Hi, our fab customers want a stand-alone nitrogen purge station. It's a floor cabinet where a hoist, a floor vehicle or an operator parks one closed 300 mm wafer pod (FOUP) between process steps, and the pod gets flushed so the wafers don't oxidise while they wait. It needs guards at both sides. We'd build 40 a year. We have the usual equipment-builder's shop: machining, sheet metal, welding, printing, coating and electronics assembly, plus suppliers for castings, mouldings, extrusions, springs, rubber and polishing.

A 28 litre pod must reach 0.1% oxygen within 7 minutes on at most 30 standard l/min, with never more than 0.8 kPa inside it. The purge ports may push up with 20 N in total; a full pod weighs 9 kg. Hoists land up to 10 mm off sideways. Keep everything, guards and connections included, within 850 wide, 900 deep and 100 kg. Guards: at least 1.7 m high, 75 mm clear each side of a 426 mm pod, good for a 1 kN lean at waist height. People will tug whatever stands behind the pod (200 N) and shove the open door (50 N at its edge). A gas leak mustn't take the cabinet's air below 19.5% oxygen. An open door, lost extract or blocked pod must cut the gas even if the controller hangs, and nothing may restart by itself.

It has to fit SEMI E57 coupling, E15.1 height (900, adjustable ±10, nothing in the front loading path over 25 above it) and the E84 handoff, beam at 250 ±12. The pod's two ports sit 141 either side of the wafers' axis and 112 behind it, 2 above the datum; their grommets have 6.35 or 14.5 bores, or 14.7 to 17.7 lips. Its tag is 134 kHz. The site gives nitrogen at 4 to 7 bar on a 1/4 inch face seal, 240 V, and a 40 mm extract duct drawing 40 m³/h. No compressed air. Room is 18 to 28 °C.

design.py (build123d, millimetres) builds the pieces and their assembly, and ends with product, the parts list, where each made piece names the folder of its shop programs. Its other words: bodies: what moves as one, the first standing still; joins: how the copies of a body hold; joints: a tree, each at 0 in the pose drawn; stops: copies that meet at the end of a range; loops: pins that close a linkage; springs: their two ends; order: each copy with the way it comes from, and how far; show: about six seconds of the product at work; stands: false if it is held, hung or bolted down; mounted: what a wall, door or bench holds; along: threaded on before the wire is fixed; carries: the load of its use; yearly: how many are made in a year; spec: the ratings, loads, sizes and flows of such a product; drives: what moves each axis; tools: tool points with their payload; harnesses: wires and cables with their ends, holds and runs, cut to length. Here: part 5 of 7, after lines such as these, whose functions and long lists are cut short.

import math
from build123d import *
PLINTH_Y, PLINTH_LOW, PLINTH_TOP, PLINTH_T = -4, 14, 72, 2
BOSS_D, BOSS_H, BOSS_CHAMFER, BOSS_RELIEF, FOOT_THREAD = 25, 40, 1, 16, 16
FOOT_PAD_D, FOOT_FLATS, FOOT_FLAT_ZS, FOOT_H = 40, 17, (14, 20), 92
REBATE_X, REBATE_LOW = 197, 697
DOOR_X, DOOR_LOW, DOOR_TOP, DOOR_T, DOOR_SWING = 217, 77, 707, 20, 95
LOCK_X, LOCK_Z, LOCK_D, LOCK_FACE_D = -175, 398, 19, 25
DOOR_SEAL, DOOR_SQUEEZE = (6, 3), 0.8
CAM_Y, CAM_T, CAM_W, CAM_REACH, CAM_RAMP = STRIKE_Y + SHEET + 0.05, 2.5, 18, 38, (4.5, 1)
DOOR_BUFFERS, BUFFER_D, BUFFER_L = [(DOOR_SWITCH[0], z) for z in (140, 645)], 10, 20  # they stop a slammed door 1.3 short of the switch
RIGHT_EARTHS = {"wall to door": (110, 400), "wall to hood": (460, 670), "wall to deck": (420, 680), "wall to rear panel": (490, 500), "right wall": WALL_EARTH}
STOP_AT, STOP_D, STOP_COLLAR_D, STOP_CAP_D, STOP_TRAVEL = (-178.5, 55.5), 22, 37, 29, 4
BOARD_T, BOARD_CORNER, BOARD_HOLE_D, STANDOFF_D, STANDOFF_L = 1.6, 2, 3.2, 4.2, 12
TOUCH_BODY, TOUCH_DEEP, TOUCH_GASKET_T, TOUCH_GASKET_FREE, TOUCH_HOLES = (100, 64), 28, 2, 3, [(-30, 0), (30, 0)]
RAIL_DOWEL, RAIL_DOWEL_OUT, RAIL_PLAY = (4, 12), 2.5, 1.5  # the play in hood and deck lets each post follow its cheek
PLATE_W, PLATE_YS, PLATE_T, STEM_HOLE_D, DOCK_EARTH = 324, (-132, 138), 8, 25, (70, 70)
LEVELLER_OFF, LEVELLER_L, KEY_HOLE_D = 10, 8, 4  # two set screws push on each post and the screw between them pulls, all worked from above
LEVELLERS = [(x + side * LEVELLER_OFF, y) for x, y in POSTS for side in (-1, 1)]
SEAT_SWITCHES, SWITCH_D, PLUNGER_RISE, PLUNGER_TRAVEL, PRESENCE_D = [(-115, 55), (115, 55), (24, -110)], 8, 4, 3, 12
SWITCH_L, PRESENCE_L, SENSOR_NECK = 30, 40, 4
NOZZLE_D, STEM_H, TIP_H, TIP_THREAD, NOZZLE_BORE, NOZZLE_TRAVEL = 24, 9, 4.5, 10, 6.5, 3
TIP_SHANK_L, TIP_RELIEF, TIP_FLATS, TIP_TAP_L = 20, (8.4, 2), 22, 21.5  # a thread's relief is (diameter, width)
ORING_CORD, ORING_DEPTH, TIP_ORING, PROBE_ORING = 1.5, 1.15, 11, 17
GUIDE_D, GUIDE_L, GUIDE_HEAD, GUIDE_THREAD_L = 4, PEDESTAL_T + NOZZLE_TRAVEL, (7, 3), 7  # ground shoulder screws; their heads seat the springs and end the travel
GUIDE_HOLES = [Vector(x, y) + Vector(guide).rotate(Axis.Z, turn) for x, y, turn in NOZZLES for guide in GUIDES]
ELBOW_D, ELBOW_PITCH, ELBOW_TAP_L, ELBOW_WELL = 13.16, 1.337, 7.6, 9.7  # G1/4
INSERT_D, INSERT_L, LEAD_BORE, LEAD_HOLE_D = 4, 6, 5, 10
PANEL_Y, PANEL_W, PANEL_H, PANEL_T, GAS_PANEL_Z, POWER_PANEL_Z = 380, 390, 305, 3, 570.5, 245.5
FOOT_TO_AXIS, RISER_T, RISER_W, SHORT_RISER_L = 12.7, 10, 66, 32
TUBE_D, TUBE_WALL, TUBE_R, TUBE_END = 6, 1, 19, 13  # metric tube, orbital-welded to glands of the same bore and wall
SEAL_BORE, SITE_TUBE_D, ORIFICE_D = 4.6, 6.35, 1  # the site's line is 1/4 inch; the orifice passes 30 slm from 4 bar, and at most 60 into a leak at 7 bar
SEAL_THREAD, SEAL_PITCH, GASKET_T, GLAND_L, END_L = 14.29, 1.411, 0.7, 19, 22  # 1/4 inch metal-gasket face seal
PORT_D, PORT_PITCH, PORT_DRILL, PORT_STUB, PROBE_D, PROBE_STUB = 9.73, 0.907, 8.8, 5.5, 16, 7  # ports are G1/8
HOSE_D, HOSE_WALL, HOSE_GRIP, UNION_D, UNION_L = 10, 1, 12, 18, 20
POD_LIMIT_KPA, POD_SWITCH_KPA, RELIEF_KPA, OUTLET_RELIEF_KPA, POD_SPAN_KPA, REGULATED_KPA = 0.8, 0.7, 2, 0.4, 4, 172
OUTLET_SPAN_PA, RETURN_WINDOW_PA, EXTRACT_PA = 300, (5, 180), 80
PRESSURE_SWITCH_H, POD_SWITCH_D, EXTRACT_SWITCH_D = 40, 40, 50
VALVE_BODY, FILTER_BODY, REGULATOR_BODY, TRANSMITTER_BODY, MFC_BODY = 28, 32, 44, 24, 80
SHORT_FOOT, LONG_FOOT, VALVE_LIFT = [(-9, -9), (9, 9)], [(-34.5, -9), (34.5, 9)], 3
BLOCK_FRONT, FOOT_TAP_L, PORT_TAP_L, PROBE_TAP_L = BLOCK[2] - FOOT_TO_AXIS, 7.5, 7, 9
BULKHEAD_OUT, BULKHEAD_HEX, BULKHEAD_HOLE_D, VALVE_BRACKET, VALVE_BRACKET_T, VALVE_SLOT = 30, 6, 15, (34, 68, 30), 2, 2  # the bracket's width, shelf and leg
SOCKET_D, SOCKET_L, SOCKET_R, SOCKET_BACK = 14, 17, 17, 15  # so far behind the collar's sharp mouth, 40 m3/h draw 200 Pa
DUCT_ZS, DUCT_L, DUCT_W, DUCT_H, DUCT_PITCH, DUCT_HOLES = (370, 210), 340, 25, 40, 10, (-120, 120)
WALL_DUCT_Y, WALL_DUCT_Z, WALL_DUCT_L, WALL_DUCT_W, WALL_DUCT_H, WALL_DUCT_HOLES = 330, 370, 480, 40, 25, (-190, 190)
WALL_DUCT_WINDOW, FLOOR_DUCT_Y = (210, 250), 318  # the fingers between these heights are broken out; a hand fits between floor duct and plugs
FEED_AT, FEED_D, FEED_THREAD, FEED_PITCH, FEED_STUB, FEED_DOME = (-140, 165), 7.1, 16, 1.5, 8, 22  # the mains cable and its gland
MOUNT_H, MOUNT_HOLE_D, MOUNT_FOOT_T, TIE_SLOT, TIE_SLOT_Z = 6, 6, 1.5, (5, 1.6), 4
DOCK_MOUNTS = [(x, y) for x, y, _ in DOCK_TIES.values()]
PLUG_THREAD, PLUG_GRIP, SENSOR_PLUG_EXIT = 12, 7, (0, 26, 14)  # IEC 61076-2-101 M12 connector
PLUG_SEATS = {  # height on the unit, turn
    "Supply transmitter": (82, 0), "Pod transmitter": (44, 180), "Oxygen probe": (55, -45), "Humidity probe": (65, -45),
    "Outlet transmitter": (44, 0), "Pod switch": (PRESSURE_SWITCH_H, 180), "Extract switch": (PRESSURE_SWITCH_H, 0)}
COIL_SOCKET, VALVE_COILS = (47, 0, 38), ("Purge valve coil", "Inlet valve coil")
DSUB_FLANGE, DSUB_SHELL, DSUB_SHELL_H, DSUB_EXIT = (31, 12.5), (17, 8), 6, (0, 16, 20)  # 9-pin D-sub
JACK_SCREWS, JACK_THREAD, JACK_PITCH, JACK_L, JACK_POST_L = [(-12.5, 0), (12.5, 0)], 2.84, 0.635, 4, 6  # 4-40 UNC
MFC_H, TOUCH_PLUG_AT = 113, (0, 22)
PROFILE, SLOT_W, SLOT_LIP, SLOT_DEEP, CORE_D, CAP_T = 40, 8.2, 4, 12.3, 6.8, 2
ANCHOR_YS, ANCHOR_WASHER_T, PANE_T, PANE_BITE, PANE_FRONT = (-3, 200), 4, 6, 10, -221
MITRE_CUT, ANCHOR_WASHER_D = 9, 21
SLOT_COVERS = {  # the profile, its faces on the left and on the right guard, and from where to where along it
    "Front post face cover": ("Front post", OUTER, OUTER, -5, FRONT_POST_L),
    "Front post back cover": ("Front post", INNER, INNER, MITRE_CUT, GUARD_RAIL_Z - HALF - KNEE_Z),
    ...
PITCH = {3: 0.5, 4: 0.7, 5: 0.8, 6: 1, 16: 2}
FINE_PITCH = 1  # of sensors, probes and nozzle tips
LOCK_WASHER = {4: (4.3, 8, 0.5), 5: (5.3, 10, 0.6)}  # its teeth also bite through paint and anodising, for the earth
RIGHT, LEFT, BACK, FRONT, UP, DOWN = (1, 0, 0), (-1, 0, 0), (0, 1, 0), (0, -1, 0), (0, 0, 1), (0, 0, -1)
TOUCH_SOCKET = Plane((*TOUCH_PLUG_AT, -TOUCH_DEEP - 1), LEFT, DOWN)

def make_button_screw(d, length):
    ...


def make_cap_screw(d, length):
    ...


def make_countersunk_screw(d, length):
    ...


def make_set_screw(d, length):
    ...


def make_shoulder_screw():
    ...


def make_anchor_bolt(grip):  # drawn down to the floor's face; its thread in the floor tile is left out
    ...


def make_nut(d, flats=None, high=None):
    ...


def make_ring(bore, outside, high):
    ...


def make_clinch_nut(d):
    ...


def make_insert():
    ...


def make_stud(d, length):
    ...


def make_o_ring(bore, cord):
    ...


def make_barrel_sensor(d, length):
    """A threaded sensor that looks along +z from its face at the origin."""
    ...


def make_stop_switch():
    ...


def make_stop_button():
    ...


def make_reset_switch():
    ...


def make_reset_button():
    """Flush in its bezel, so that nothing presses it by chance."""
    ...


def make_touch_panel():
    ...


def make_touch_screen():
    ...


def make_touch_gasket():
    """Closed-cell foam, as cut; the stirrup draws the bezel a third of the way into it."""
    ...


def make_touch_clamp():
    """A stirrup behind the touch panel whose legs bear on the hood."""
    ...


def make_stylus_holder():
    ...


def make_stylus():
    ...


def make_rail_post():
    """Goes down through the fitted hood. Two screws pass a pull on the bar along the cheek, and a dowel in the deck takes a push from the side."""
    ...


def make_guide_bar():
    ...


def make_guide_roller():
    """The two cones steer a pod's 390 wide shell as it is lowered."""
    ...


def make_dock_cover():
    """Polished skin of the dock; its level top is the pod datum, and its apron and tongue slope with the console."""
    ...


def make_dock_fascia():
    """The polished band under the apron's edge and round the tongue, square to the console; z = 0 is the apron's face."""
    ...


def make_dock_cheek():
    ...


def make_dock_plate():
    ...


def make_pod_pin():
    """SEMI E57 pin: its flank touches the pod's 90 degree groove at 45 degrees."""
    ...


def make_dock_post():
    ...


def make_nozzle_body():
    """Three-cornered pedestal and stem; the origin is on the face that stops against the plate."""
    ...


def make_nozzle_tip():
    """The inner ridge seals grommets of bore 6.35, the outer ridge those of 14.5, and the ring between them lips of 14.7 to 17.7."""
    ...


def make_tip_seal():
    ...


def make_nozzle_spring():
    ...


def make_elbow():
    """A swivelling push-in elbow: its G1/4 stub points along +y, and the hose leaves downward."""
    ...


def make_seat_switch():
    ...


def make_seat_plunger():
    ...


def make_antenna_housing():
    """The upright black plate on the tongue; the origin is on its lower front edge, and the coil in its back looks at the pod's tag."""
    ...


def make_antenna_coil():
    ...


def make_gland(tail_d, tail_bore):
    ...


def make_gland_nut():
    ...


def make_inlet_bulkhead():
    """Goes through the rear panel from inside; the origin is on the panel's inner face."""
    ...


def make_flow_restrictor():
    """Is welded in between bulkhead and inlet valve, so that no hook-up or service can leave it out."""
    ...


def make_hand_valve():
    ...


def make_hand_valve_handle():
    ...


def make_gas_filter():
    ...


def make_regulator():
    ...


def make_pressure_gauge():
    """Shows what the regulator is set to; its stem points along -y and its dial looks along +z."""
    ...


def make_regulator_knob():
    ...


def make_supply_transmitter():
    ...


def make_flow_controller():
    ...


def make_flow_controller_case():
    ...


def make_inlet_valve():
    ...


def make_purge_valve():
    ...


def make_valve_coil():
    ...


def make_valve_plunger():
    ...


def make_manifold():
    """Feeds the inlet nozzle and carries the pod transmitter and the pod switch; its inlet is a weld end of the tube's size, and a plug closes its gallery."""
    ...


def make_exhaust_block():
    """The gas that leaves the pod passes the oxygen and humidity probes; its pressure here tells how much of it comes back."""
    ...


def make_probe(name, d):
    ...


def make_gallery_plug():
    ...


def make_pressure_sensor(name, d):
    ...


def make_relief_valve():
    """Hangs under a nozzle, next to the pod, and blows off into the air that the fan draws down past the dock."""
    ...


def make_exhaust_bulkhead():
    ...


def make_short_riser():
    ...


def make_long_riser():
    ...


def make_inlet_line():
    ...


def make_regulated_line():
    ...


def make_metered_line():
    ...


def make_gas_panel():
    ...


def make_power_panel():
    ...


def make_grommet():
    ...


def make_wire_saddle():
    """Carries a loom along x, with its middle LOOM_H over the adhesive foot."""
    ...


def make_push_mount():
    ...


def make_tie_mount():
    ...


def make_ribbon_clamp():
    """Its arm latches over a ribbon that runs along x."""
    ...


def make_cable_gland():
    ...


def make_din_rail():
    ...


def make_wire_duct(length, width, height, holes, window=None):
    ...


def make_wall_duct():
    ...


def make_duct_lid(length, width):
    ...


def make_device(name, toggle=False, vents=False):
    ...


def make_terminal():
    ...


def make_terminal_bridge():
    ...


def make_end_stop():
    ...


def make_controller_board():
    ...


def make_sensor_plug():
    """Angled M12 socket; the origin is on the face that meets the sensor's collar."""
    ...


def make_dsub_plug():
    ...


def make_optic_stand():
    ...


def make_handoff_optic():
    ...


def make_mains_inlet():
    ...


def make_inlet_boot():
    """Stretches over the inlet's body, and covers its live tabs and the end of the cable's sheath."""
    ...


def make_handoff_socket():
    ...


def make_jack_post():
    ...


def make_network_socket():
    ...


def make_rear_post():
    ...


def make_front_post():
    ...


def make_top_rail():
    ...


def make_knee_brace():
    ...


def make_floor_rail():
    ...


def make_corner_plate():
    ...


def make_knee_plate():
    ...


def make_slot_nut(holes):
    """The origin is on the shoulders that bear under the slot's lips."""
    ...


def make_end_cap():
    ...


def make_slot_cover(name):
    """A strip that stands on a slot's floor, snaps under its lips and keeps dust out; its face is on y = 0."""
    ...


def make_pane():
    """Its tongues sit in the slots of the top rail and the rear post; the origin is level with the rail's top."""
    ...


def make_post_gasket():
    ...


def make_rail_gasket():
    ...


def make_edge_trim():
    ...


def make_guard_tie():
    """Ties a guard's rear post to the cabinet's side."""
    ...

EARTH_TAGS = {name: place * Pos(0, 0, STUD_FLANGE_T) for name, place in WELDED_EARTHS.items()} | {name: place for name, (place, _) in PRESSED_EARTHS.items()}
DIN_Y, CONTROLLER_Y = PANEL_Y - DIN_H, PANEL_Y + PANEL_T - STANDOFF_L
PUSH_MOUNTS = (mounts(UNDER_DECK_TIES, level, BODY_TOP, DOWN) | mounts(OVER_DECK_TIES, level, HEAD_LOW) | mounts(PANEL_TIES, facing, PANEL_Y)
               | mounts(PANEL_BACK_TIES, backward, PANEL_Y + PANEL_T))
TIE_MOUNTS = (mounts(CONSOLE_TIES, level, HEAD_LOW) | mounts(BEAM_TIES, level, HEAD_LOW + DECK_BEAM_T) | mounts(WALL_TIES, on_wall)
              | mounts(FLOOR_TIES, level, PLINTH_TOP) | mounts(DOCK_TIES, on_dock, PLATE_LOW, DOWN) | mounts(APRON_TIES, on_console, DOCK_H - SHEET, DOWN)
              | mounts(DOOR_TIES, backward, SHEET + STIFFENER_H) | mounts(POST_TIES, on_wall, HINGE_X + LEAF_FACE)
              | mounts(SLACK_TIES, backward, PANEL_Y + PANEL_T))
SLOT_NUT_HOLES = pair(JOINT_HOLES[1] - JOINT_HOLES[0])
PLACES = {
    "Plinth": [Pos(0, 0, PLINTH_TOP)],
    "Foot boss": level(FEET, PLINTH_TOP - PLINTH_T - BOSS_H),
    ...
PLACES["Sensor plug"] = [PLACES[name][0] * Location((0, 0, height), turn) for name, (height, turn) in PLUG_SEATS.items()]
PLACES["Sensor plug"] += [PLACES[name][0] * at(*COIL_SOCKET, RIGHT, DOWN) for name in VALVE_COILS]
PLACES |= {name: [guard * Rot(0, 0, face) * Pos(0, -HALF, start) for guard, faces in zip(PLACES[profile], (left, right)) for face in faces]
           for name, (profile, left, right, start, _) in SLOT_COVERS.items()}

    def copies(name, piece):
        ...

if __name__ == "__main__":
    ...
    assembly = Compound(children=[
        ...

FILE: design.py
        *copies("Stop switch", make_stop_switch()),  # Stop switch
        *copies("Stop button", make_stop_button()),  # Stop button
        *copies("Stop nut", make_nut(STOP_D, 27, 5)),  # Stop nut
        *copies("Reset switch", make_reset_switch()),  # Reset switch
        *copies("Reset button", make_reset_button()),  # Reset button
        *copies("Reset nut", make_nut(STOP_D, 27, 5)),  # Reset nut
        *copies("Touch panel", make_touch_panel()),  # Touch panel
        *copies("Touch screen", make_touch_screen()),  # Touch screen
        *copies("Touch gasket", make_touch_gasket()),  # Touch gasket
        *copies("Touch clamp", make_touch_clamp()),  # Touch clamp
        *copies("Touch clamp screw", make_button_screw(3, 8)),  # Touch clamp screw
        *copies("Stylus holder", make_stylus_holder()),  # Stylus holder
        *copies("Stylus", make_stylus()),  # Stylus
        *copies("Rail post", make_rail_post()),  # Rail post
        *copies("Rail dowel", make_stud(*RAIL_DOWEL)),  # Rail dowel
        *copies("Cheek screw", make_button_screw(5, 10)),  # Cheek screw
        *copies("Guide bar", make_guide_bar()),  # Guide bar
        *copies("Guide bar screw", make_button_screw(5, 20)),  # Guide bar screw
        *copies("Guide roller", make_guide_roller()),  # Guide roller
        *copies("Dock cover", make_dock_cover()),  # Dock cover
        *copies("Dock fascia", make_dock_fascia()),  # Dock fascia
        *copies("Dock cheek", make_dock_cheek()),  # Dock cheek
        *copies("Dock plate", make_dock_plate()),  # Dock plate
        *copies("Dock post", make_dock_post()),  # Dock post
        *copies("Post foot screw", make_button_screw(6, 30)),  # Post foot screw
        *copies("Post screw", make_button_screw(5, 16)),  # Post screw
        *copies("Levelling screw", make_set_screw(5, LEVELLER_L)),  # Levelling screw
        *copies("Pod pin", make_pod_pin()),  # Pod pin
        *copies("Pin washer", make_ring(*LOCK_WASHER[4])),  # Pin washer
        *copies("Pin screw", make_cap_screw(4, 10)),  # Pin screw
        *copies("Bond screw", make_button_screw(4, 8)),  # Bond screw
        *copies("Nozzle body", make_nozzle_body()),  # Nozzle body
        *copies("Nozzle tip", make_nozzle_tip()),  # Nozzle tip
        *copies("Tip seal", make_tip_seal()),  # Tip seal
        *copies("Tip O-ring", make_o_ring(TIP_ORING, ORING_CORD)),  # Tip O-ring
        *copies("Nozzle elbow", make_elbow()),  # Nozzle elbow
        *copies("Nozzle screw", make_shoulder_screw()),  # Nozzle screw
        *copies("Nozzle spring", make_nozzle_spring()),  # Nozzle spring
        *copies("Seat switch", make_seat_switch()),  # Seat switch
        *copies("Seat plunger", make_seat_plunger()),  # Seat plunger
        *copies("Seat switch nut", make_nut(SWITCH_D, 13, 4)),  # Seat switch nut
        *copies("Presence sensor", make_barrel_sensor(PRESENCE_D, PRESENCE_L)),  # Presence sensor
        *copies("Presence nut", make_nut(PRESENCE_D, 18, 6)),  # Presence nut
        *copies("Antenna housing", make_antenna_housing()),  # Antenna housing
        *copies("Antenna coil", make_antenna_coil()),  # Antenna coil
        *copies("Antenna insert", make_insert()),  # Antenna insert
        *copies("Antenna screw", make_button_screw(3, 8)),  # Antenna screw
        *copies("Mount screw", make_button_screw(3, 6)),  # Mount screw
        *copies("Gas panel", make_gas_panel()),  # Gas panel
        *copies("Panel screw", make_button_screw(5, 10)),  # Panel screw
        *copies("Short riser", make_short_riser()),  # Short riser
        *copies("Long riser", make_long_riser()),  # Long riser
        *copies("Unit screw", make_countersunk_screw(4, 16)),  # Unit screw
        *copies("Riser screw", make_cap_screw(4, 16)),  # Riser screw
        *copies("Riser clinch nut", make_clinch_nut(4)),  # Riser clinch nut
        *copies("Inlet bulkhead", make_inlet_bulkhead()),  # Inlet bulkhead
        *copies("Inlet bulkhead nut", make_nut(SEAL_THREAD, 19.05, 5)),  # Inlet bulkhead nut
        *copies("Flow restrictor", make_flow_restrictor()),  # Flow restrictor
        *copies("Inlet valve", make_inlet_valve()),  # Inlet valve
        *copies("Inlet valve coil", make_valve_coil()),  # Inlet valve coil
        *copies("Inlet valve plunger", make_valve_plunger()),  # Inlet valve plunger
        *copies("Inlet valve screw", make_button_screw(4, 8)),  # Inlet valve screw
        *copies("Inlet line", make_inlet_line()),  # Inlet line
        *copies("Regulated line", make_regulated_line()),  # Regulated line
        *copies("Metered line", make_metered_line()),  # Metered line
        *copies("Gland", make_gland(TUBE_D, TUBE_D - 2 * TUBE_WALL)),  # Gland
        *copies("Site gland", make_gland(SITE_TUBE_D, SEAL_BORE)),  # Site gland
        *copies("Gland nut", make_gland_nut()),  # Gland nut
        *copies("Seal gasket", make_ring(5.6, 11.9, GASKET_T)),  # Seal gasket
        *copies("Hand valve", make_hand_valve()),  # Hand valve
        *copies("Hand valve handle", make_hand_valve_handle()),  # Hand valve handle
        *copies("Gas filter", make_gas_filter()),  # Gas filter
        *copies("Regulator", make_regulator()),  # Regulator
        *copies("Regulator knob", make_regulator_knob()),  # Regulator knob
        *copies("Pressure gauge", make_pressure_gauge()),  # Pressure gauge
        *copies("Supply transmitter", make_supply_transmitter()),  # Supply transmitter
        *copies("Flow controller", make_flow_controller()),  # Flow controller
        *copies("Flow controller case", make_flow_controller_case()),  # Flow controller case
        *copies("Purge valve", make_purge_valve()),  # Purge valve
        *copies("Purge valve coil", make_valve_coil()),  # Purge valve coil
        *copies("Purge valve plunger", make_valve_plunger()),  # Purge valve plunger
        *copies("Manifold", make_manifold()),  # Manifold
        *copies("Pod transmitter", make_pressure_sensor("Pod transmitter", 19)),  # Pod transmitter
        *copies("Pod switch", make_pressure_sensor("Pod switch", POD_SWITCH_D)),  # Pod switch
        *copies("Gallery plug", make_gallery_plug()),  # Gallery plug
        *copies("Relief valve", make_relief_valve()),  # Relief valve
        *copies("Outlet relief valve", make_relief_valve()),  # Outlet relief valve
        *copies("Exhaust block", make_exhaust_block()),  # Exhaust block
        *copies("Outlet transmitter", make_pressure_sensor("Outlet transmitter", 19)),  # Outlet transmitter
        *copies("Tube connector", make_elbow()),  # Tube connector
        *copies("Exhaust elbow", make_elbow()),  # Exhaust elbow
        *copies("Oxygen probe", make_probe("Oxygen probe", 29)),  # Oxygen probe
        *copies("Humidity probe", make_probe("Humidity probe", 20)),  # Humidity probe
        *copies("Probe O-ring", make_o_ring(PROBE_ORING, ORING_CORD)),  # Probe O-ring
        *copies("Exhaust bulkhead", make_exhaust_bulkhead()),  # Exhaust bulkhead
        *copies("Exhaust bulkhead nut", make_nut(UNION_D, UNION_D + 3, 4)),  # Exhaust bulkhead nut
        *copies("Power panel", make_power_panel()),  # Power panel
        *copies("Grommet", make_grommet()),  # Grommet
        *copies("Wire saddle", make_wire_saddle()),  # Wire saddle
        *copies("Push mount", make_push_mount()),  # Push mount
        *copies("Tie mount", make_tie_mount()),  # Tie mount
        *copies("Ribbon clamp", make_ribbon_clamp()),  # Ribbon clamp
        *copies("Cable gland", make_cable_gland()),  # Cable gland
        *copies("Cable gland nut", make_nut(FEED_THREAD, 20, 4)),  # Cable gland nut
        *copies("DIN rail", make_din_rail()),  # DIN rail
        *copies("Wire duct", make_wire_duct(DUCT_L, DUCT_W, DUCT_H, DUCT_HOLES)),  # Wire duct
        *copies("Duct lid", make_duct_lid(DUCT_L, DUCT_W)),  # Duct lid
        *copies("Wall duct", make_wall_duct()),  # Wall duct
        *copies("Wall duct lid", make_duct_lid(WALL_DUCT_L, WALL_DUCT_W)),  # Wall duct lid
        *copies("Floor duct", make_wire_duct(DUCT_L, WALL_DUCT_W, WALL_DUCT_H, DUCT_HOLES)),  # Floor duct
        *copies("Floor duct lid", make_duct_lid(DUCT_L, WALL_DUCT_W)),  # Floor duct lid
        *copies("Panel clinch nut", make_clinch_nut(4)),  # Panel clinch nut
        *copies("Rail screw", make_button_screw(4, 8)),  # Rail screw
        *copies("Isolator", make_device("Isolator", toggle=True)),  # Isolator
        *copies("Breaker", make_device("Breaker", toggle=True)),  # Breaker
        *copies("Mains filter", make_device("Mains filter")),  # Mains filter
        *copies("Stop supply", make_device("Stop supply")),  # Stop supply
        *copies("Contactor", make_device("Contactor")),  # Contactor
        *copies("Power supply", make_device("Power supply", vents=True)),  # Power supply
        *copies("Safety relay", make_device("Safety relay")),  # Safety relay
        *copies("Tag reader", make_device("Tag reader")),  # Tag reader
        *copies("Earth terminal", make_terminal()),  # Earth terminal
        *copies("Terminal", make_terminal()),  # Terminal
        *copies("Terminal bridge", make_terminal_bridge()),  # Terminal bridge
        *copies("End stop", make_end_stop()),  # End stop
        *copies("Controller standoff", make_ring(3, STANDOFF_D, STANDOFF_L)),  # Controller standoff
        *copies("Controller board", make_controller_board()),  # Controller board
        *copies("Controller screw", make_button_screw(3, 6)),  # Controller screw
        *copies("Sensor plug", make_sensor_plug()),  # Sensor plug
        *copies("D-sub plug", make_dsub_plug()),  # D-sub plug
        *copies("Optic stand", make_optic_stand()),  # Optic stand
        *copies("Stand screw", make_button_screw(5, 10)),  # Stand screw
        *copies("Handoff optic", make_handoff_optic()),  # Handoff optic
        *copies("Optic screw", make_cap_screw(3, 30)),  # Optic screw
        *copies("Optic nut", make_nut(3)),  # Optic nut
        *copies("Mains inlet", make_mains_inlet()),  # Mains inlet
        *copies("Inlet boot", make_inlet_boot()),  # Inlet boot
        *copies("Handoff socket", make_handoff_socket()),  # Handoff socket
        *copies("Socket screw", make_button_screw(3, 8)),  # Socket screw
        *copies("Jack post", make_jack_post()),  # Jack post
        *copies("Socket nut", make_nut(3)),  # Socket nut
        *copies("Network socket", make_network_socket()),  # Network socket
        *copies("Network nut", make_nut(20, 24, 4)),  # Network nut
        *copies("Floor rail", make_floor_rail()),  # Floor rail
        *copies("Knee brace", make_knee_brace()),  # Knee brace
        *copies("Front post", make_front_post()),  # Front post
        *copies("Top rail", make_top_rail()),  # Top rail
        *copies("Rear post", make_rear_post()),  # Rear post
        *copies("Corner plate", make_corner_plate()),  # Corner plate
        *copies("Knee plate", make_knee_plate()),  # Knee plate
        *copies("Double slot nut", make_slot_nut(SLOT_NUT_HOLES)),  # Double slot nut
        *copies("Guard screw", make_button_screw(6, 12)),  # Guard screw
        *copies("End cap", make_end_cap()),  # End cap
        *copies("Front post face cover", make_slot_cover("Front post face cover")),  # Front post face cover
        *copies("Front post back cover", make_slot_cover("Front post back cover")),  # Front post back cover
        *copies("Front post side cover", make_slot_cover("Front post side cover")),  # Front post side cover
        *copies("Rear post face cover", make_slot_cover("Rear post face cover")),  # Rear post face cover
        *copies("Rear post back cover", make_slot_cover("Rear post back cover")),  # Rear post back cover
        *copies("Rear post upper cover", make_slot_cover("Rear post upper cover")),  # Rear post upper cover
        *copies("Rear post lower cover", make_slot_cover("Rear post lower cover")),  # Rear post lower cover
        *copies("Left lower cover", make_slot_cover("Left lower cover")),  # Left lower cover
        *copies("Left middle cover", make_slot_cover("Left middle cover")),  # Left middle cover
        *copies("Right lower cover", make_slot_cover("Right lower cover")),  # Right lower cover
        *copies("Right middle cover", make_slot_cover("Right middle cover")),  # Right middle cover
        *copies("Top rail cover", make_slot_cover("Top rail cover")),  # Top rail cover
        *copies("Knee top cover", make_slot_cover("Knee top cover")),  # Knee top cover
        *copies("Knee side cover", make_slot_cover("Knee side cover")),  # Knee side cover
        *copies("Floor rail side cover", make_slot_cover("Floor rail side cover")),  # Floor rail side cover
        *copies("Floor rail rear cover", make_slot_cover("Floor rail rear cover")),  # Floor rail rear cover
        *copies("Floor rail middle cover", make_slot_cover("Floor rail middle cover")),  # Floor rail middle cover
        *copies("Floor rail front cover", make_slot_cover("Floor rail front cover")),  # Floor rail front cover
        *copies("Pane", make_pane()),  # Pane
        *copies("Post gasket", make_post_gasket()),  # Post gasket
        *copies("Rail gasket", make_rail_gasket()),  # Rail gasket
        *copies("Edge trim", make_edge_trim()),  # Edge trim
        *copies("Guard tie", make_guard_tie()),  # Guard tie
        *copies("Tie slot nut", make_slot_nut([(0, 0)])),  # Tie slot nut
        *copies("Tie screw", make_button_screw(6, 20)),  # Tie screw
        *copies("Anchor washer", make_ring(8.4, ANCHOR_WASHER_D, ANCHOR_WASHER_T)),  # Anchor washer
        *copies("Anchor bolt", make_anchor_bolt(PROFILE + ANCHOR_WASHER_T)),  # Anchor bolt
    ])


# ---- The product

SS304, SS316L, ACETAL = "stainless steel 304", "stainless steel 316L", "acetal (POM)"
AL5052, AL6061, AL6063 = "aluminium 5052-H32", "aluminium 6061-T6", "aluminium 6063-T6"
BLACK, ANODISED = "#1e1e20 paint", "anodised aluminium"
STEEL, BRUSHED, POLISHED = "stainless steel", "brushed stainless steel", "polished stainless steel"
CAM_LOCK, EMERGENCY_STOP = "quarter-turn cam lock 19 x 24, keyed", "emergency stop switch 22 mm, 2 NC, twist release"
TOUCH_PANEL, SEAT_SWITCH = "touch panel display 4 inch, RS-232, 24 V 3 W", "plunger switch M8 x 1, 0.5 N, spring return, 24 V"
SHUT_OFF_VALVE, PRESSURE_REGULATOR = "quarter-turn shut-off valve, lockable, face seal 1/4", "pressure regulator 10 to 0-4 bar, face seal 1/4"
MASS_FLOW_CONTROLLER = "mass flow controller 30 slm nitrogen, 24 V 6 W, face seal 1/4"
SOLENOID_VALVE = "solenoid valve, normally closed, spring return, seat 4, 24 V 6 W, face seal 1/4"
INLET_SOLENOID = "solenoid valve, normally closed, spring return, seat 3.2, 8 bar, 24 V 4 W, weld end 6 x 1 to face seal 1/4"
RESET_SWITCH = "flush push button switch 22 mm, 1 NO, spring return"
FAN = "axial fan 120 x 25 with brushless motor and tacho output, 24 V 3 W, 2400 rpm, 130 m3/h, 40 Pa"
HINGE = "concealed enclosure hinge, stainless, screw-on, adjustable, 100 degrees"
ELBOW = "push-in elbow G1/4 for 10 mm tube, clean series, with sealing ring"


def thread(d, pitch, start, end, male=True, spot=(0, 0), way=UP):
    return {"male": male, "d": d, "pitch": pitch, "from": list(Vector(spot) + Vector(way) * start), "to": list(Vector(spot) + Vector(way) * end)}


def tapped(d, pitch, spots, start=-FOOT_TO_AXIS, depth=FOOT_TAP_L):
    return [thread(d, pitch, start, start + depth, False, spot) for spot in spots]


def seal_threads(body, female_in=False, female_out=False):
    tip = body / 2 + END_L
    return [thread(SEAL_THREAD, SEAL_PITCH, *((tip + 12.7, tip + 1) if female else (tip - 4.8, tip - 15.7)), not female, way=way)
            for way, female in ((LEFT, female_in), (RIGHT, female_out))]


def collar_thread(name):
    height, _ = PLUG_SEATS[name]
    return thread(PLUG_THREAD, FINE_PITCH, height, height - PLUG_GRIP - 2)


def jack_threads(plane, length=JACK_L + 2, male=False):
    return [thread(JACK_THREAD, JACK_PITCH, 0, length, male, plane.from_local_coords(screw), -plane.z_dir) for screw in JACK_SCREWS]


def made(material, finish, *threads):
    return {"material": material, "finish": finish} | ({"threads": list(threads)} if threads else {})


def std(name):
    return {"bought": name, "finish": STEEL}


def unit(name, finish, grams, *threads, **more):
    return {"bought": name, "finish": finish, "grams": grams} | ({"threads": list(threads)} if threads else {}) | more


def wetted(name, grams, *threads):
    return unit(name, STEEL, grams, *threads, material=SS316L)


def relief_valve(kpa):
    return unit(f"relief valve {kpa} kPa, 60 slm, G1/4, clean series, with sealing ring", "white plastic", 15, RELIEF_THREAD, material="PVDF")


def ring_nut(d, pitch, high):
    return unit(f"panel nut M{d} x {pitch}", STEEL, 4, thread(d, pitch, 0, high, male=False))


def door_seal(length):
    return unit(f"self-adhesive door seal {DOOR_SEAL[0]} x {DOOR_SEAL[1]} x {length}, very soft polyurethane foam, 10 kPa at 25%", "black rubber", round(length * 0.003, 1), material="foam")


def lock_washer(d):
    return unit(f"serrated lock washer M{d}, DIN 6798 A", STEEL, 0.2, material=SS304)


def weld_stud(d, pitch, length):
    return unit(f"weld stud M{d} x {length}, ISO 13918", STEEL, round(d * d * length / 160, 1), thread(d, pitch, 0, length), material=SS304)


PORT_THREAD, GAUGE_THREAD = (thread(PORT_D, PORT_PITCH, 0, PORT_STUB, way=way) for way in (DOWN, FRONT))
ELBOW_THREAD, RELIEF_THREAD = (thread(ELBOW_D, ELBOW_PITCH, 0, PORT_STUB, way=way) for way in (BACK, DOWN))
PROBE_THREAD = thread(PROBE_D, FINE_PITCH, -ORING_DEPTH, -PROBE_STUB)
COIL_THREAD = thread(PLUG_THREAD, FINE_PITCH, 0, PLUG_GRIP + 2, spot=COIL_SOCKET, way=LEFT)
GAUGE_PORT = thread(PORT_D, PORT_PITCH, REGULATOR_BODY / 2, REGULATOR_BODY / 2 - PORT_TAP_L, male=False, way=BACK)
DOCK_THREADS = (tapped(PRESENCE_D, FINE_PITCH, [(0, 0)], 0, PLATE_T) + tapped(SWITCH_D, FINE_PITCH, SEAT_SWITCHES, 0, PLATE_T)
                + tapped(3, PITCH[3], GUIDE_HOLES + DOCK_MOUNTS, 0, PLATE_T) + tapped(4, PITCH[4], [DOCK_EARTH], 0, PLATE_T) + tapped(5, PITCH[5], LEVELLERS, 0, PLATE_T))
PIECES = {
    "Plinth": made("steel DC01", BLACK),
    "Foot boss": made("mild steel S235", BLACK, thread(FOOT_THREAD, PITCH[FOOT_THREAD], 0, BOSS_H - BOSS_RELIEF, male=False)),
    "Cross member": made("steel DC01", BLACK),
    "Levelling foot": unit("bolt-down levelling foot M16 x 72, pad 40 with lug", STEEL, 265, thread(FOOT_THREAD, PITCH[FOOT_THREAD], FOOT_FLAT_ZS[1], FOOT_H)),
    "Foot nut": std("ISO4035 M16"),
    "Foot anchor": unit("short floor anchor with hexagon head, shank 8", STEEL, 8),
    "Plinth plug": unit("snap-in blanking plug 25 x 2", "black plastic", 1.6, material="PA6"),
    "Plinth clinch nut": std("CLINCH M5"),
    "Left side": made(SS304, BRUSHED),
    "Right side": made(SS304, BRUSHED),
    "Left tie post": made(SS304, BRUSHED),
    "Right tie post": made(SS304, BRUSHED),
    "Tie boss": made(SS304, STEEL),
    "Door strike": made(SS304, BRUSHED),
    "Panel rail": made(SS304, BRUSHED),
    "Rail clinch nut": std("CLINCH M5"),
    "Top clinch nut": std("CLINCH M5"),
    "Rear clinch nut": std("CLINCH M4"),
    "Wall stud": std("STUD M4x8"),
    "Wall nut": std("ISO4032 M4"),
    "Floor stud": std("STUD M4x8"),
    "Floor nut": std("ISO4032 M4"),
    "Earth stud": weld_stud(4, 0.7, 10),
    "Panel earth stud": std("STUD M4x12"),
    "Earth tag": unit("ring terminal M4 for 2.5 mm2, tinned copper, insulated barrel", "tin", 1.1),
    "Earth washer": lock_washer(4),
    "Earth nut": std("ISO4032 M4"),
    "Plinth screw": std("ISO7380 M5x10"),
    "Rear panel": made(SS304, BRUSHED),
    "Rear screw": std("ISO7380 M4x8"),
    "Extract collar": made(SS304, BRUSHED),
    "Extract socket": unit("weld socket G1/8, 14 x 17, DIN 2986", STEEL, 11, thread(PORT_D, PORT_PITCH, 0, SOCKET_L, male=False), material=SS304),

    "Extract switch": unit(f"diaphragm pressure switch, closes at {EXTRACT_PA} Pa of suction, 24 V, G1/8, with sealing ring", "black plastic", 60,
                           PORT_THREAD, collar_thread("Extract switch")),
    "Vent bracket": made(SS304, BRUSHED),
    "Valve bracket": made(SS304, BRUSHED),
    "Hatch clinch nut": std("CLINCH M4"),
    "Rear hatch": made(SS304, BRUSHED),
    "Hatch screw": std("ISO7380 M4x8"),
    "Fan clinch nut": std("CLINCH M4"),
    "Fan frame": unit(FAN, "black plastic", 95),
    "Fan rotor": unit(FAN, "dark grey plastic", 65),
    "Finger guard": unit("wire finger guard 120 x 120", "chrome", 35),
    "Fan washer": lock_washer(4),
    "Fan screw": std("ISO4762 M4x35"),
    "Deck": made(AL5052, BLACK),
    "Lintel": made("steel DC01", BLACK),
    "Lintel seal": door_seal(2 * REBATE_X),
    "Strike seal": door_seal(DOOR_TOP - DOOR_LOW),
    "Deck washer": lock_washer(5),
    "Deck screw": std("ISO7380 M5x10"),
    "Deck beam": made(AL6061, ANODISED),
    "Beam screw": std("ISO7380 M5x20"),
    "Deck clinch nut": std("CLINCH M4"),
    "Console hatch": made("steel DC01", BLACK),
    "Console screw": std("ISO7380 M4x8"),
    "Door": made(SS304, BRUSHED),
    "Door stiffener": made(SS304, BRUSHED),
    "Window": made("acrylic", "#1c0c0c plastic"),
    "Window stud": weld_stud(4, 0.7, 12),
    "Window washer": {"bought": "NYLON M4"},
    "Window nut": std("ISO10511 M4"),
    "Door pull": unit("snap-in recessed pull 144 x 36", "black plastic", 18, material="ABS"),
    "Lock housing": unit(CAM_LOCK, "chrome", 30, thread(LOCK_D, 1, 0, -DOOR_T)),
    "Lock plug": unit(CAM_LOCK, "chrome", 22, *tapped(6, 1, [(0, 0)], -CAM_Y - CAM_T, 10)),
    "Lock cam": unit("lock cam 38, square 8", "zinc steel", 12),
    "Cam screw": std("ISO7380 M6x8"),
    "Lock nut": ring_nut(LOCK_D, 1, 4),
    "Hinge post": made(SS304, BRUSHED),
    "Hinge clinch nut": std("CLINCH M5"),
    "Hinge leaf": unit(HINGE, STEEL, 75, material=SS304),
    "Hinge screw": std("ISO4762 M5x16"),
    "Hinge fork": unit(HINGE, STEEL, 85, material=SS304),
    "Fork clinch nut": std("CLINCH M5"),
    "Fork screw": std("ISO7380 M5x10"),
    "Door stay": made(SS304, STEEL),
    "Stay bush": made("phosphor bronze", "bronze"),
    "Stay washer": {"bought": "NYLON M8"},
    "Wave washer": std("DIN137 M8"),
    "Stay spacer": made(AL6061, ANODISED),
    "Stay pivot screw": std("ISO7380 M5x12"),
    "Stay post screw": std("ISO7380 M5x20"),
    "Door clinch nut": std("CLINCH M5"),
    "Door switch": unit("inductive proximity switch M8 x 30, range 4 mm, 24 V", STEEL, 12, thread(SWITCH_D, 1, 0, -SWITCH_L)),
    "Door switch nut": std("ISO4035 M8x1"),
    "Door buffer": unit("nylon spacer 10 x 20, tapped M4", "white plastic", 1.5, thread(4, PITCH[4], 0, BUFFER_L, male=False), material="PA6"),
    "Buffer screw": std("ISO7380 M4x12"),
    "Hood": made("steel DC01", BLACK),
    "Cheek": made("steel DC01", BLACK),
    "Hood clinch nut": std("CLINCH M5"),
    "Hood screw": std("ISO7380 M5x10"),
    "Lamp plate": made(AL5052, "#e4e2da paint"),
    "Lamp baffle": made(ACETAL, "black plastic"),
    "Light pipe": unit("press-in light pipe 3 x 11", "#3a4038 plastic", 0.1, material="PC"),
    "Lamp standoff": std("STANDOFF M3x12"),
    "Lamp board": made("FR4", "green plastic"),
    "Lamp board screw": std("ISO7380 M3x6"),
    "Stop switch": unit(EMERGENCY_STOP, "black plastic", 25, thread(STOP_D, 1, 0, -14)),
    "Stop button": unit(EMERGENCY_STOP, "#c8141a plastic", 8),
    "Stop nut": ring_nut(STOP_D, 1, 5),
    "Reset switch": unit(RESET_SWITCH, "black plastic", 18, thread(STOP_D, 1, 0, -14)),
    "Reset button": unit(RESET_SWITCH, "#1f4fa8 plastic", 2),
    "Reset nut": ring_nut(STOP_D, 1, 5),
    "Touch panel": unit(TOUCH_PANEL, "#dcdad2 plastic", 150, *tapped(3, 0.5, TOUCH_HOLES, -TOUCH_DEEP, 7), *jack_threads(TOUCH_SOCKET)),
    "Touch screen": unit(TOUCH_PANEL, "#3c3c3c plastic", 20),
    "Touch gasket": made("foam", "black rubber"),
    "Touch clamp": made(SS304, STEEL),
    "Touch clamp screw": std("ISO7380 M3x8"),
    "Stylus holder": unit("self-adhesive stylus holder", "black plastic", 2, material="ABS"),
    "Stylus": unit("touch stylus with knob", "black plastic", 3, material="ABS"),
    "Rail post": made(AL6061, ANODISED),
    "Rail dowel": std("ISO2338 4x12"),
    "Cheek screw": std("ISO7380 M5x10"),
    "Guide bar": made(SS304, STEEL),
    "Guide bar screw": std("ISO7380 M5x20"),
    "Guide roller": made(ACETAL, "black plastic"),
    "Dock cover": made(SS304, POLISHED),
    "Dock fascia": made(SS304, POLISHED),
    "Dock cheek": made(SS304, POLISHED),
    "Dock plate": made(AL6061, ANODISED, *DOCK_THREADS),
    "Dock post": made(AL6061, ANODISED),
    "Post foot screw": std("ISO7380 M6x30"),
    "Post screw": std("ISO7380 M5x16"),
    "Levelling screw": std("ISO4026 M5x8"),
    "Pod pin": made(SS316L, POLISHED),
    "Pin washer": lock_washer(4),
    "Pin screw": std("ISO4762 M4x10"),
    "Bond screw": std("ISO7380 M4x8"),
    "Nozzle body": made("PEEK", "#b9a888 plastic", thread(TIP_THREAD, FINE_PITCH, STEM_H - ORING_DEPTH, STEM_H - TIP_TAP_L, male=False)),
    "Nozzle tip": made(SS316L, POLISHED, thread(TIP_THREAD, FINE_PITCH, -TIP_RELIEF[1], -TIP_SHANK_L)),
    "Tip seal": made("rubber FKM", "black rubber"),
    "Tip O-ring": {"bought": f"ORING {TIP_ORING}x{ORING_CORD}", "material": "rubber FKM"},
    "Nozzle elbow": unit(ELBOW, "white plastic", 14, ELBOW_THREAD),
    "Nozzle screw": unit("shoulder screw 4 x 40, ground, thread M3", STEEL, 5.2, thread(3, PITCH[3], -GUIDE_L, -GUIDE_L - GUIDE_THREAD_L), material=SS304),
    "Nozzle spring": made(SS304, STEEL),
    "Seat switch": unit(SEAT_SWITCH, STEEL, 9, thread(SWITCH_D, 1, 0, -26)),
    "Seat plunger": unit(SEAT_SWITCH, STEEL, 1),
    "Seat switch nut": std("ISO4035 M8x1"),
    "Presence sensor": unit("diffuse optical sensor M12 x 40, 24 V", "black plastic", 20, thread(PRESENCE_D, 1, 0, -PRESENCE_L)),
    "Presence nut": std("ISO4035 M12x1"),
    "Antenna housing": made("PA12", BLACK),
    "Antenna coil": unit("potted tag antenna 134 kHz, 72 x 30 x 5, with screened lead", "black plastic", 20),
    "Antenna insert": {"bought": f"INSERT M3x{INSERT_L}", "finish": "brass"},
    "Antenna screw": std("ISO7380 M3x8"),
    "Mount screw": std("ISO7380 M3x6"),
    "Gas panel": made(AL5052, ANODISED),
    "Panel screw": std("ISO7380 M5x10"),
    "Short riser": made(AL6061, ANODISED),
    "Long riser": made(AL6061, ANODISED),
    "Unit screw": std("ISO10642 M4x16"),
    "Riser screw": std("ISO4762 M4x16"),
    "Riser clinch nut": std("CLINCH M4"),
    "Inlet bulkhead": wetted("face seal bulkhead 1/4, weld end 6 x 1", 45, thread(SEAL_THREAD, SEAL_PITCH, BULKHEAD_OUT - 4.8, 0)),
    "Inlet bulkhead nut": unit("jam nut 9/16-18", STEEL, 6, thread(SEAL_THREAD, SEAL_PITCH, 0, 5, male=False)),
    "Flow restrictor": made(SS316L, STEEL),
    "Inlet valve": wetted(INLET_SOLENOID, 190, seal_threads(VALVE_BODY)[1], *tapped(4, 0.7, SHORT_FOOT)),
    "Inlet valve coil": unit(INLET_SOLENOID, "black plastic", 130, COIL_THREAD),
    "Inlet valve plunger": wetted(INLET_SOLENOID, 13),
    "Inlet valve screw": std("ISO7380 M4x8"),
    "Inlet line": made(SS316L, STEEL),
    "Regulated line": made(SS316L, STEEL),
    "Metered line": made(SS316L, STEEL),
    "Gland": wetted("face seal weld gland 1/4 x 19, for 6 x 1 mm tube", 6),
    "Site gland": wetted("face seal weld gland 1/4 x 19, for 6.35 x 0.89 mm tube", 6),
    "Gland nut": wetted("face seal female nut 1/4", 27, thread(SEAL_THREAD, SEAL_PITCH, 12.7, 1, male=False)),
    "Seal gasket": wetted("face seal gasket 1/4", 0.5),
    "Hand valve": wetted(SHUT_OFF_VALVE, 230, *seal_threads(VALVE_BODY), *tapped(4, 0.7, SHORT_FOOT)),
    "Hand valve handle": unit(SHUT_OFF_VALVE, "#1f4fa8 plastic", 45),
    "Gas filter": wetted("in-line gas filter 3 nm, 30 slm, face seal 1/4", 110, *seal_threads(FILTER_BODY, female_in=True)),
    "Regulator": wetted(PRESSURE_REGULATOR, 620, *seal_threads(REGULATOR_BODY, female_in=True), *tapped(4, 0.7, SHORT_FOOT), GAUGE_PORT),
    "Regulator knob": unit(PRESSURE_REGULATOR, "black plastic", 40),
    "Pressure gauge": wetted("pressure gauge 40 mm, 0-4 bar, G1/8, with sealing ring", 70, GAUGE_THREAD),
    "Supply transmitter": wetted("flow-through pressure transmitter 0-7 bar, 24 V 0.5 W, face seal 1/4", 210,
                                 *seal_threads(TRANSMITTER_BODY, female_out=True), collar_thread("Supply transmitter")),
    "Flow controller": wetted(MASS_FLOW_CONTROLLER, 520, *seal_threads(MFC_BODY), *tapped(4, 0.7, LONG_FOOT)),
    "Flow controller case": unit(MASS_FLOW_CONTROLLER, "#4a5560 paint", 430, *jack_threads(Plane.XY.offset(MFC_H))),
    "Purge valve": wetted(SOLENOID_VALVE, 210, *seal_threads(VALVE_BODY), *tapped(4, 0.7, SHORT_FOOT)),
    "Purge valve coil": unit(SOLENOID_VALVE, "black plastic", 130, COIL_THREAD),
    "Purge valve plunger": wetted(SOLENOID_VALVE, 13),
    "Manifold": made(SS316L, STEEL),
    "Pod transmitter": wetted(f"pressure transmitter 0-{POD_SPAN_KPA} kPa, 24 V 0.5 W, G1/8, with sealing ring", 55, PORT_THREAD, collar_thread("Pod transmitter")),
    "Pod switch": wetted(f"diaphragm pressure switch, opens at {POD_SWITCH_KPA} kPa, 24 V, G1/8, with sealing ring", 90, PORT_THREAD, collar_thread("Pod switch")),
    "Gallery plug": wetted("blanking plug G1/8, with sealing ring", 6, PORT_THREAD),
    "Relief valve": relief_valve(RELIEF_KPA),
    "Outlet relief valve": relief_valve(OUTLET_RELIEF_KPA),
    "Exhaust block": made(SS316L, STEEL),
    "Outlet transmitter": wetted(f"pressure transmitter 0-{OUTLET_SPAN_PA} Pa with PNP window output, 24 V 0.5 W, G1/8, with sealing ring", 55,
                                 PORT_THREAD, collar_thread("Outlet transmitter")),
    "Tube connector": unit(ELBOW, "white plastic", 14, ELBOW_THREAD),
    "Exhaust elbow": unit(ELBOW, "white plastic", 14, ELBOW_THREAD),
    "Oxygen probe": unit("zirconia oxygen sensor 25 ppm to 25%, 4 mA a decade, 24 V 2 W, M16 x 1", STEEL, 90, PROBE_THREAD, collar_thread("Oxygen probe")),
    "Humidity probe": unit("humidity sensor 0-100%, 24 V 0.3 W, M16 x 1", STEEL, 70, PROBE_THREAD, collar_thread("Humidity probe")),
    "Probe O-ring": {"bought": f"ORING {PROBE_ORING}x{ORING_CORD}", "material": "rubber FKM"},
    "Exhaust bulkhead": wetted("push-in bulkhead union M18 x 1 for 10 mm tube", 45, thread(UNION_D, 1, 0, -UNION_L)),
    "Exhaust bulkhead nut": ring_nut(UNION_D, 1, 4),
    "Power panel": made(AL5052, "aluminium"),
    "Grommet": unit("snap bushing 25 x 3", "black plastic", 2, material="PA6"),
    "Wire saddle": unit("self-adhesive cable clip, wire saddle 15 x 15", "white plastic", 1.5, material="PA6"),
    "DIN rail": unit("top-hat rail 35 x 7.5 x 340, EN 60715", "zinc steel", 115),
    "Wire duct": unit("slotted wiring duct 25 x 40 x 340", "grey plastic", 60, material="PVC"),
    "Duct lid": unit("wiring duct lid 25 x 340", "grey plastic", 20, material="PVC"),
    "Wall duct": unit("slotted wiring duct 40 x 25 x 480", "grey plastic", 77, material="PVC"),
    "Wall duct lid": unit("wiring duct lid 40 x 480", "grey plastic", 40, material="PVC"),
    "Floor duct": unit("slotted wiring duct 40 x 25 x 340", "grey plastic", 55, material="PVC"),
    "Floor duct lid": unit("wiring duct lid 40 x 340", "grey plastic", 28, material="PVC"),
    "Panel clinch nut": std("CLINCH M4"),
    "Rail screw": std("ISO7380 M4x8"),
    "Isolator": unit("rail isolator switch, 2 poles, 240 V 16 A, lockable", "#b8281e plastic", 140),
    "Breaker": unit("miniature circuit breaker, 2 poles, 240 V C2 A, 6 kA", "light grey plastic", 220),
    "Mains filter": unit("rail mains filter module 240 V 3 A, choke and capacitors, with screw terminals", "grey plastic", 160),
    "Stop supply": unit("rail power supply 240 V to 24 V 10 W", "#3b5f94 plastic", 80),
    "Contactor": unit("rail contactor, 2 poles and NC mirror contact, 240 V 16 A, coil 24 V 2 W", "light grey plastic", 165),
    "Power supply": unit("rail power supply 240 V to 24 V 40 W", "#3b5f94 plastic", 300),
    "Safety relay": unit("safety relay, 2 channels, monitored manual reset, 24 V 2 W", "#e0c020 plastic", 180),
    "Tag reader": unit("rail tag reader 134 kHz, RS-232, 24 V 3 W", "dark grey plastic", 170),
    "Earth terminal": unit("rail earth terminal block 2.5 mm2, 4 clamps", "#5aa028 plastic", 20),
    "Terminal": unit("rail terminal block 2.5 mm2, 4 clamps", "grey plastic", 12),
    "End stop": unit("end stop for a 35 mm rail", "dark grey plastic", 6, material="PA6"),
    "Controller standoff": std("STANDOFF M3x12"),
    "Controller board": made("FR4", "green plastic"),
    "Controller screw": std("ISO7380 M3x6"),
    "Sensor plug": unit("angled cable connector M12 x 1, 4 poles", "#d8701c plastic", 16, thread(PLUG_THREAD, FINE_PITCH, -PLUG_GRIP, 0, male=False)),
    "D-sub plug": unit("D-sub cable connector, 9 pins, angled hood", "grey plastic", 18, *jack_threads(Plane.XY, JACK_L, male=True)),
    "Optic stand": made(SS304, STEEL),
    "Stand screw": std("ISO7380 M5x10"),
    "Handoff optic": unit("infrared parallel I/O unit, 8 bits, SEMI E84, 24 V 2 W", "black plastic", 80),
    "Optic screw": std("ISO4762 M3x30"),
    "Optic nut": std("ISO4032 M3"),
    "Mains inlet": unit("mains inlet IEC 60320 C14, 240 V, screw flange", "black plastic", 12),
    "Inlet boot": unit("insulating boot for a C14 inlet", "black rubber", 7, material="TPE"),
    "Handoff socket": unit("D-sub socket, 25 pins", STEEL, 12),
    "Socket screw": std("ISO7380 M3x8"),
    "Jack post": unit("D-sub jack post, 4-40 to M3 x 6", STEEL, 1, thread(3, PITCH[3], 0, -JACK_POST_L), thread(JACK_THREAD, JACK_PITCH, 1, DSUB_SHELL_H, male=False)),
    "Socket nut": std("ISO4032 M3"),
    "Network socket": unit("RJ45 panel coupler M20 x 1", "black plastic", 15, thread(20, 1, 0, -15)),
    "Network nut": ring_nut(20, 1, 4),
    "Floor rail": made(AL6063, ANODISED),
    "Knee brace": made(AL6063, ANODISED),
    "Front post": made(AL6063, ANODISED),
    "Top rail": made(AL6063, ANODISED),
    "Rear post": made(AL6063, ANODISED),
    "Corner plate": made(SS304, STEEL),
    "Knee plate": made(SS304, STEEL),
    "Double slot nut": unit("double T-slot nut 2 x M6 at 25, slot 8", "zinc steel", 22, *tapped(6, 1, SLOT_NUT_HOLES, -5, 7.5)),
    "Guard screw": std("ISO7380 M6x12"),
    "End cap": unit("profile end cap 40 x 40", "light grey plastic", 4, material="PA6"),
    **{name: unit(f"cover strip for slot 8, cut to {end - start:g}", "#d2d4d6 plastic", round((end - start) * 0.023, 1), material="PP")
       for name, (*_, start, end) in SLOT_COVERS.items()},
    "Pane": made("PC", "clear"),
    "Post gasket": made("rubber EPDM", "black rubber"),
    "Rail gasket": made("rubber EPDM", "black rubber"),
    "Edge trim": made("rubber EPDM", "black rubber"),
    "Guard tie": made(AL6061, ANODISED),
    "Tie slot nut": unit("T-slot nut M6, slot 8", "zinc steel", 8, *tapped(6, 1, [(0, 0)], -5, 7.5)),
    "Tie screw": std("ISO7380 M6x20"),
    "Anchor washer": unit("heavy washer M8, DIN 7349", STEEL, 9, material=SS304),
    "Anchor bolt": unit("floor anchor with hexagon head, shank 8", STEEL, 23),
    "Push mount": unit("push-in cable tie mount for a 6 mm hole in 3 mm sheet", "white plastic", 0.8, material="PA6"),
    "Tie mount": unit("self-adhesive cable tie mount 19 x 19, with screw hole", "white plastic", 1.1, material="PA6"),
    "Ribbon clamp": unit("self-adhesive flat cable clamp for a 20-way ribbon", "white plastic", 1.7, material="PA6"),
    "Cable gland": unit("cable gland M16 x 1.5 for 5 to 10 mm", "light grey plastic", 6, thread(FEED_THREAD, FEED_PITCH, 0, -FEED_STUB), material="PA6"),
    "Cable gland nut": ring_nut(FEED_THREAD, FEED_PITCH, 4),
    "Terminal bridge": unit("plug-in bridge for terminal blocks, 2 poles at 6", "red plastic", 1.5),
}


def every(*names):
    return [f"{name}-{k + 1}" for name in names for k in range(len(PLACES[name]))]


def some(name, *numbers):
    return [f"{name}-{k}" for k in numbers]


def spot(copy, x=0, y=0, z=0):
    """A point of a piece, where that copy has it."""
    name, _, number = copy.rpartition("-")
    return tuple(round(v, 2) for v in (PLACES[name][int(number) - 1] * Pos(x, y, z)).position)


def joined(kind, host, *groups):
    return [[host, copy, kind] for group in groups for copy in group]


def paired(kind, name, host):
    return [[a, b, kind] for a, b in zip(every(name), every(host))]


def slot_covers(guard):
    """Each strip of that guard, with its profile and the way that its face looks."""
    return [(copy, f"{profile}-{guard}", -place.y_axis.direction) for name, (profile, *_) in SLOT_COVERS.items()
            for copy, place in zip(every(name), PLACES[name]) if (place.position.X > 0) == (guard == 2)]


# ---- Hoses and wiring
# Gas, 4 to 7 bar: bulkhead, restrictor and inlet valve, welded into one; hand valve, filter, regulator (172 kPa, gauge), supply transmitter,
#   flow controller (25 slm), purge valve, final filter, manifold (pod transmitter, pod switch), PFA tail, nozzle 1 (relief valve), the pod,
#   nozzle 2 (outlet relief valve), exhaust block (probes, outlet transmitter), exhaust bulkhead, open gap, extract collar (extract switch).
# The PFA tail is formed hot to a slack loop, and the hoses for spent gas are soft polyurethane, so that none holds back or tilts its nozzle.
# Air: in under the dock's skirts and through the rear hatch, past both panels, out through the extract collar and the fan in the plinth.
#   Against vents and grille the fan moves 70 m3/h, which keeps the cabinet at 19.8% oxygen under the greatest leak that the restrictor passes.
#   The inlet valve is open only during a purge, and shuts when fan or extract fails; every joint in the cabinet lies behind it.
# 240 V, 0.2 A: mains inlet, isolator, 2 A breaker, filter, terminals, then stop supply and, through the contactor, power supply.
# Earth: inlet, three terminals on the rail, then filter, supply, the common minus, power panel, plinth and both walls; from the right wall
#   to door, hood, rear panel and deck; from the deck to the dock plate, which drains the pod's charge through the pins.
#   The paint is masked round each stud. The lintel is earthed by the serrated washers under its screws.
# 24 V, 0.4 A: stop supply, terminals, then safety relay (2 W), contactor's coil (2 W) and fan (3 W), each with both leads.
# 24 V, 1.7 A: power supply, then controller board (27 W) and, by terminals, tag reader (3 W). The two supplies share their minus.
# The stop switch opens both channels of the safety relay. One of its contacts drops the contactor, which leaves only stop circuit and fan live;
#   the other, in series with the interlock relay, feeds inlet valve (4 W), purge valve (6 W) and the handoff's ES line, past the processor.
# Reset: the safety relay, the contactor's mirror contact, the reset button, the relay's reset input. The relay closes only when that button is
#   pressed and let go: never when the stop button is freed or the mains return, and not at all while the contactor is welded shut.
# The interlock relay's coil hangs on door switch, extract switch and pod switch in series. The outlet transmitter's window output bridges
#   the pod switch while gas comes back from the pod; if none does, the manifold shows the pod's own pressure, and 0.7 kPa shut both valves.
# The controller feeds and reads each unit by a cable of its own; the dock's four sensors share one. No core behind its 2 A fuse is thinner than 0.14 mm2.
# Each clamp takes one wire, in a ferrule. Each wire end and plug carries a marker.

MOUNTS = dict(zip(PUSH_MOUNTS | TIE_MOUNTS, every("Push mount", "Tie mount")))
EARTH_STUDS = dict(zip(EARTH_TAGS, every("Earth stud", "Panel earth stud")))
RIGHT_STUDS, DOCK_TAG = [EARTH_STUDS[point] for point in RIGHT_EARTHS], every("Earth tag")[-1]
M12_PLUGS = dict(zip([*PLUG_SEATS, *VALVE_COILS], every("Sensor plug")))
BLOCKS = dict(zip(("PE1", "PE2", "PE3", "L", "N", "Stop 24V", "Main 24V", "0V1", "0V2"), every("Earth terminal", "Terminal")))  # the bridge joins the last two
FRONT_LANE, MIDDLE_LANE, REAR_LANE, LANE_OFF = PANEL_Y - 31, PANEL_Y - 19, PANEL_Y - 9, 5  # in the panel's ducts, off their middles and away from the rail
CLAMP_RISE, SLOT_LEAD, SLOT_STAGGER = 13, 5, 4  # a wire leaves its clamp straight and meets its slot square; two in a slot lie one behind the other
TAIL_Z, TAIL_TURN_Y, BOARD_FRONT_Y = PLINTH_TOP + 13, FLOOR_DUCT_Y + 15, CONTROLLER_Y - 30
DECK_FITTED, DOCK_FITTED, BACK_CLOSED = "D-sub plug-1", "Post screw-1", "Rear screw-1"  # steps of the order
MARKED = "by its marker and the length of its tail"


def harness(name, after, *parts):
    whole = {"name": name, "after": after}
    for part in parts:
        for key, more in part.items():
            whole[key] = whole.get(key, {}) | more if isinstance(more, dict) else whole.get(key, []) + more
    return whole


def heading(copy, way):
    return tuple(round(v, 3) for v in (Vector(spot(copy, *Vector(way) * 100)) - Vector(spot(copy))) / 100)


def end_on(copy, by, point, way, **more):
    """An end at a point of a piece; point and way are the piece's own."""
    return {"on": copy, "by": by, "at": spot(copy, *point), "out": heading(copy, way)} | more


def drawn_plug(plug, host, by, outlet, way=BACK, **more):
    return end_on(plug, by, outlet, way, on=host, drawn=plug, **more)


def pinned(copy, by, pins, root, **more):
    """Single terminals on the tabs or cups at the back of a switch or socket."""
    return end_on(copy, by, (0, 0, root), DOWN, row=heading(copy, RIGHT), pins={pin: spot(copy, x, y, root) for pin, (x, y) in pins.items()}, **more)


def socket(ref, **more):
    return {"board": "Controller board-1", "ref": ref, "keyed": MARKED} | more


def inline(by, point, way, mate, **more):
    return {"by": by, "at": point, "out": way, "row": BACK if way[0] else RIGHT, "mates": mate} | more


def mounts_of(*tables):
    return [MOUNTS[name] for ties in tables for name in ties]


def ties(bundles):
    """A cable tie at each of these tie points, round a bundle so far across."""
    return {name: {"tie": MOUNTS[name], "at": spot(MOUNTS[name], z=MOUNT_H + d / 2), "along": heading(MOUNTS[name], RIGHT)} for name, d in bundles.items()}


def dressed(start, *way, **more):
    """A run that is bent by hand; its corners give its length."""
    return {"via": [start, 0, *way], "dressed": True} | more


def along_duct(duct, forks):
    return [dressed(a, b) | ({"in": duct} if a == forks[0] else {}) for a, b in zip(forks, forks[1:])]


def cable(kind, start, end, *cores, **more):
    return {"kind": kind, "from": start, "to": end, "cores": [[net, str(a), str(b), colour, amps] for net, a, b, colour, amps in cores]} | more


def core_size(kind):
    return kind.split()[0].split("x")[1] + " mm2"
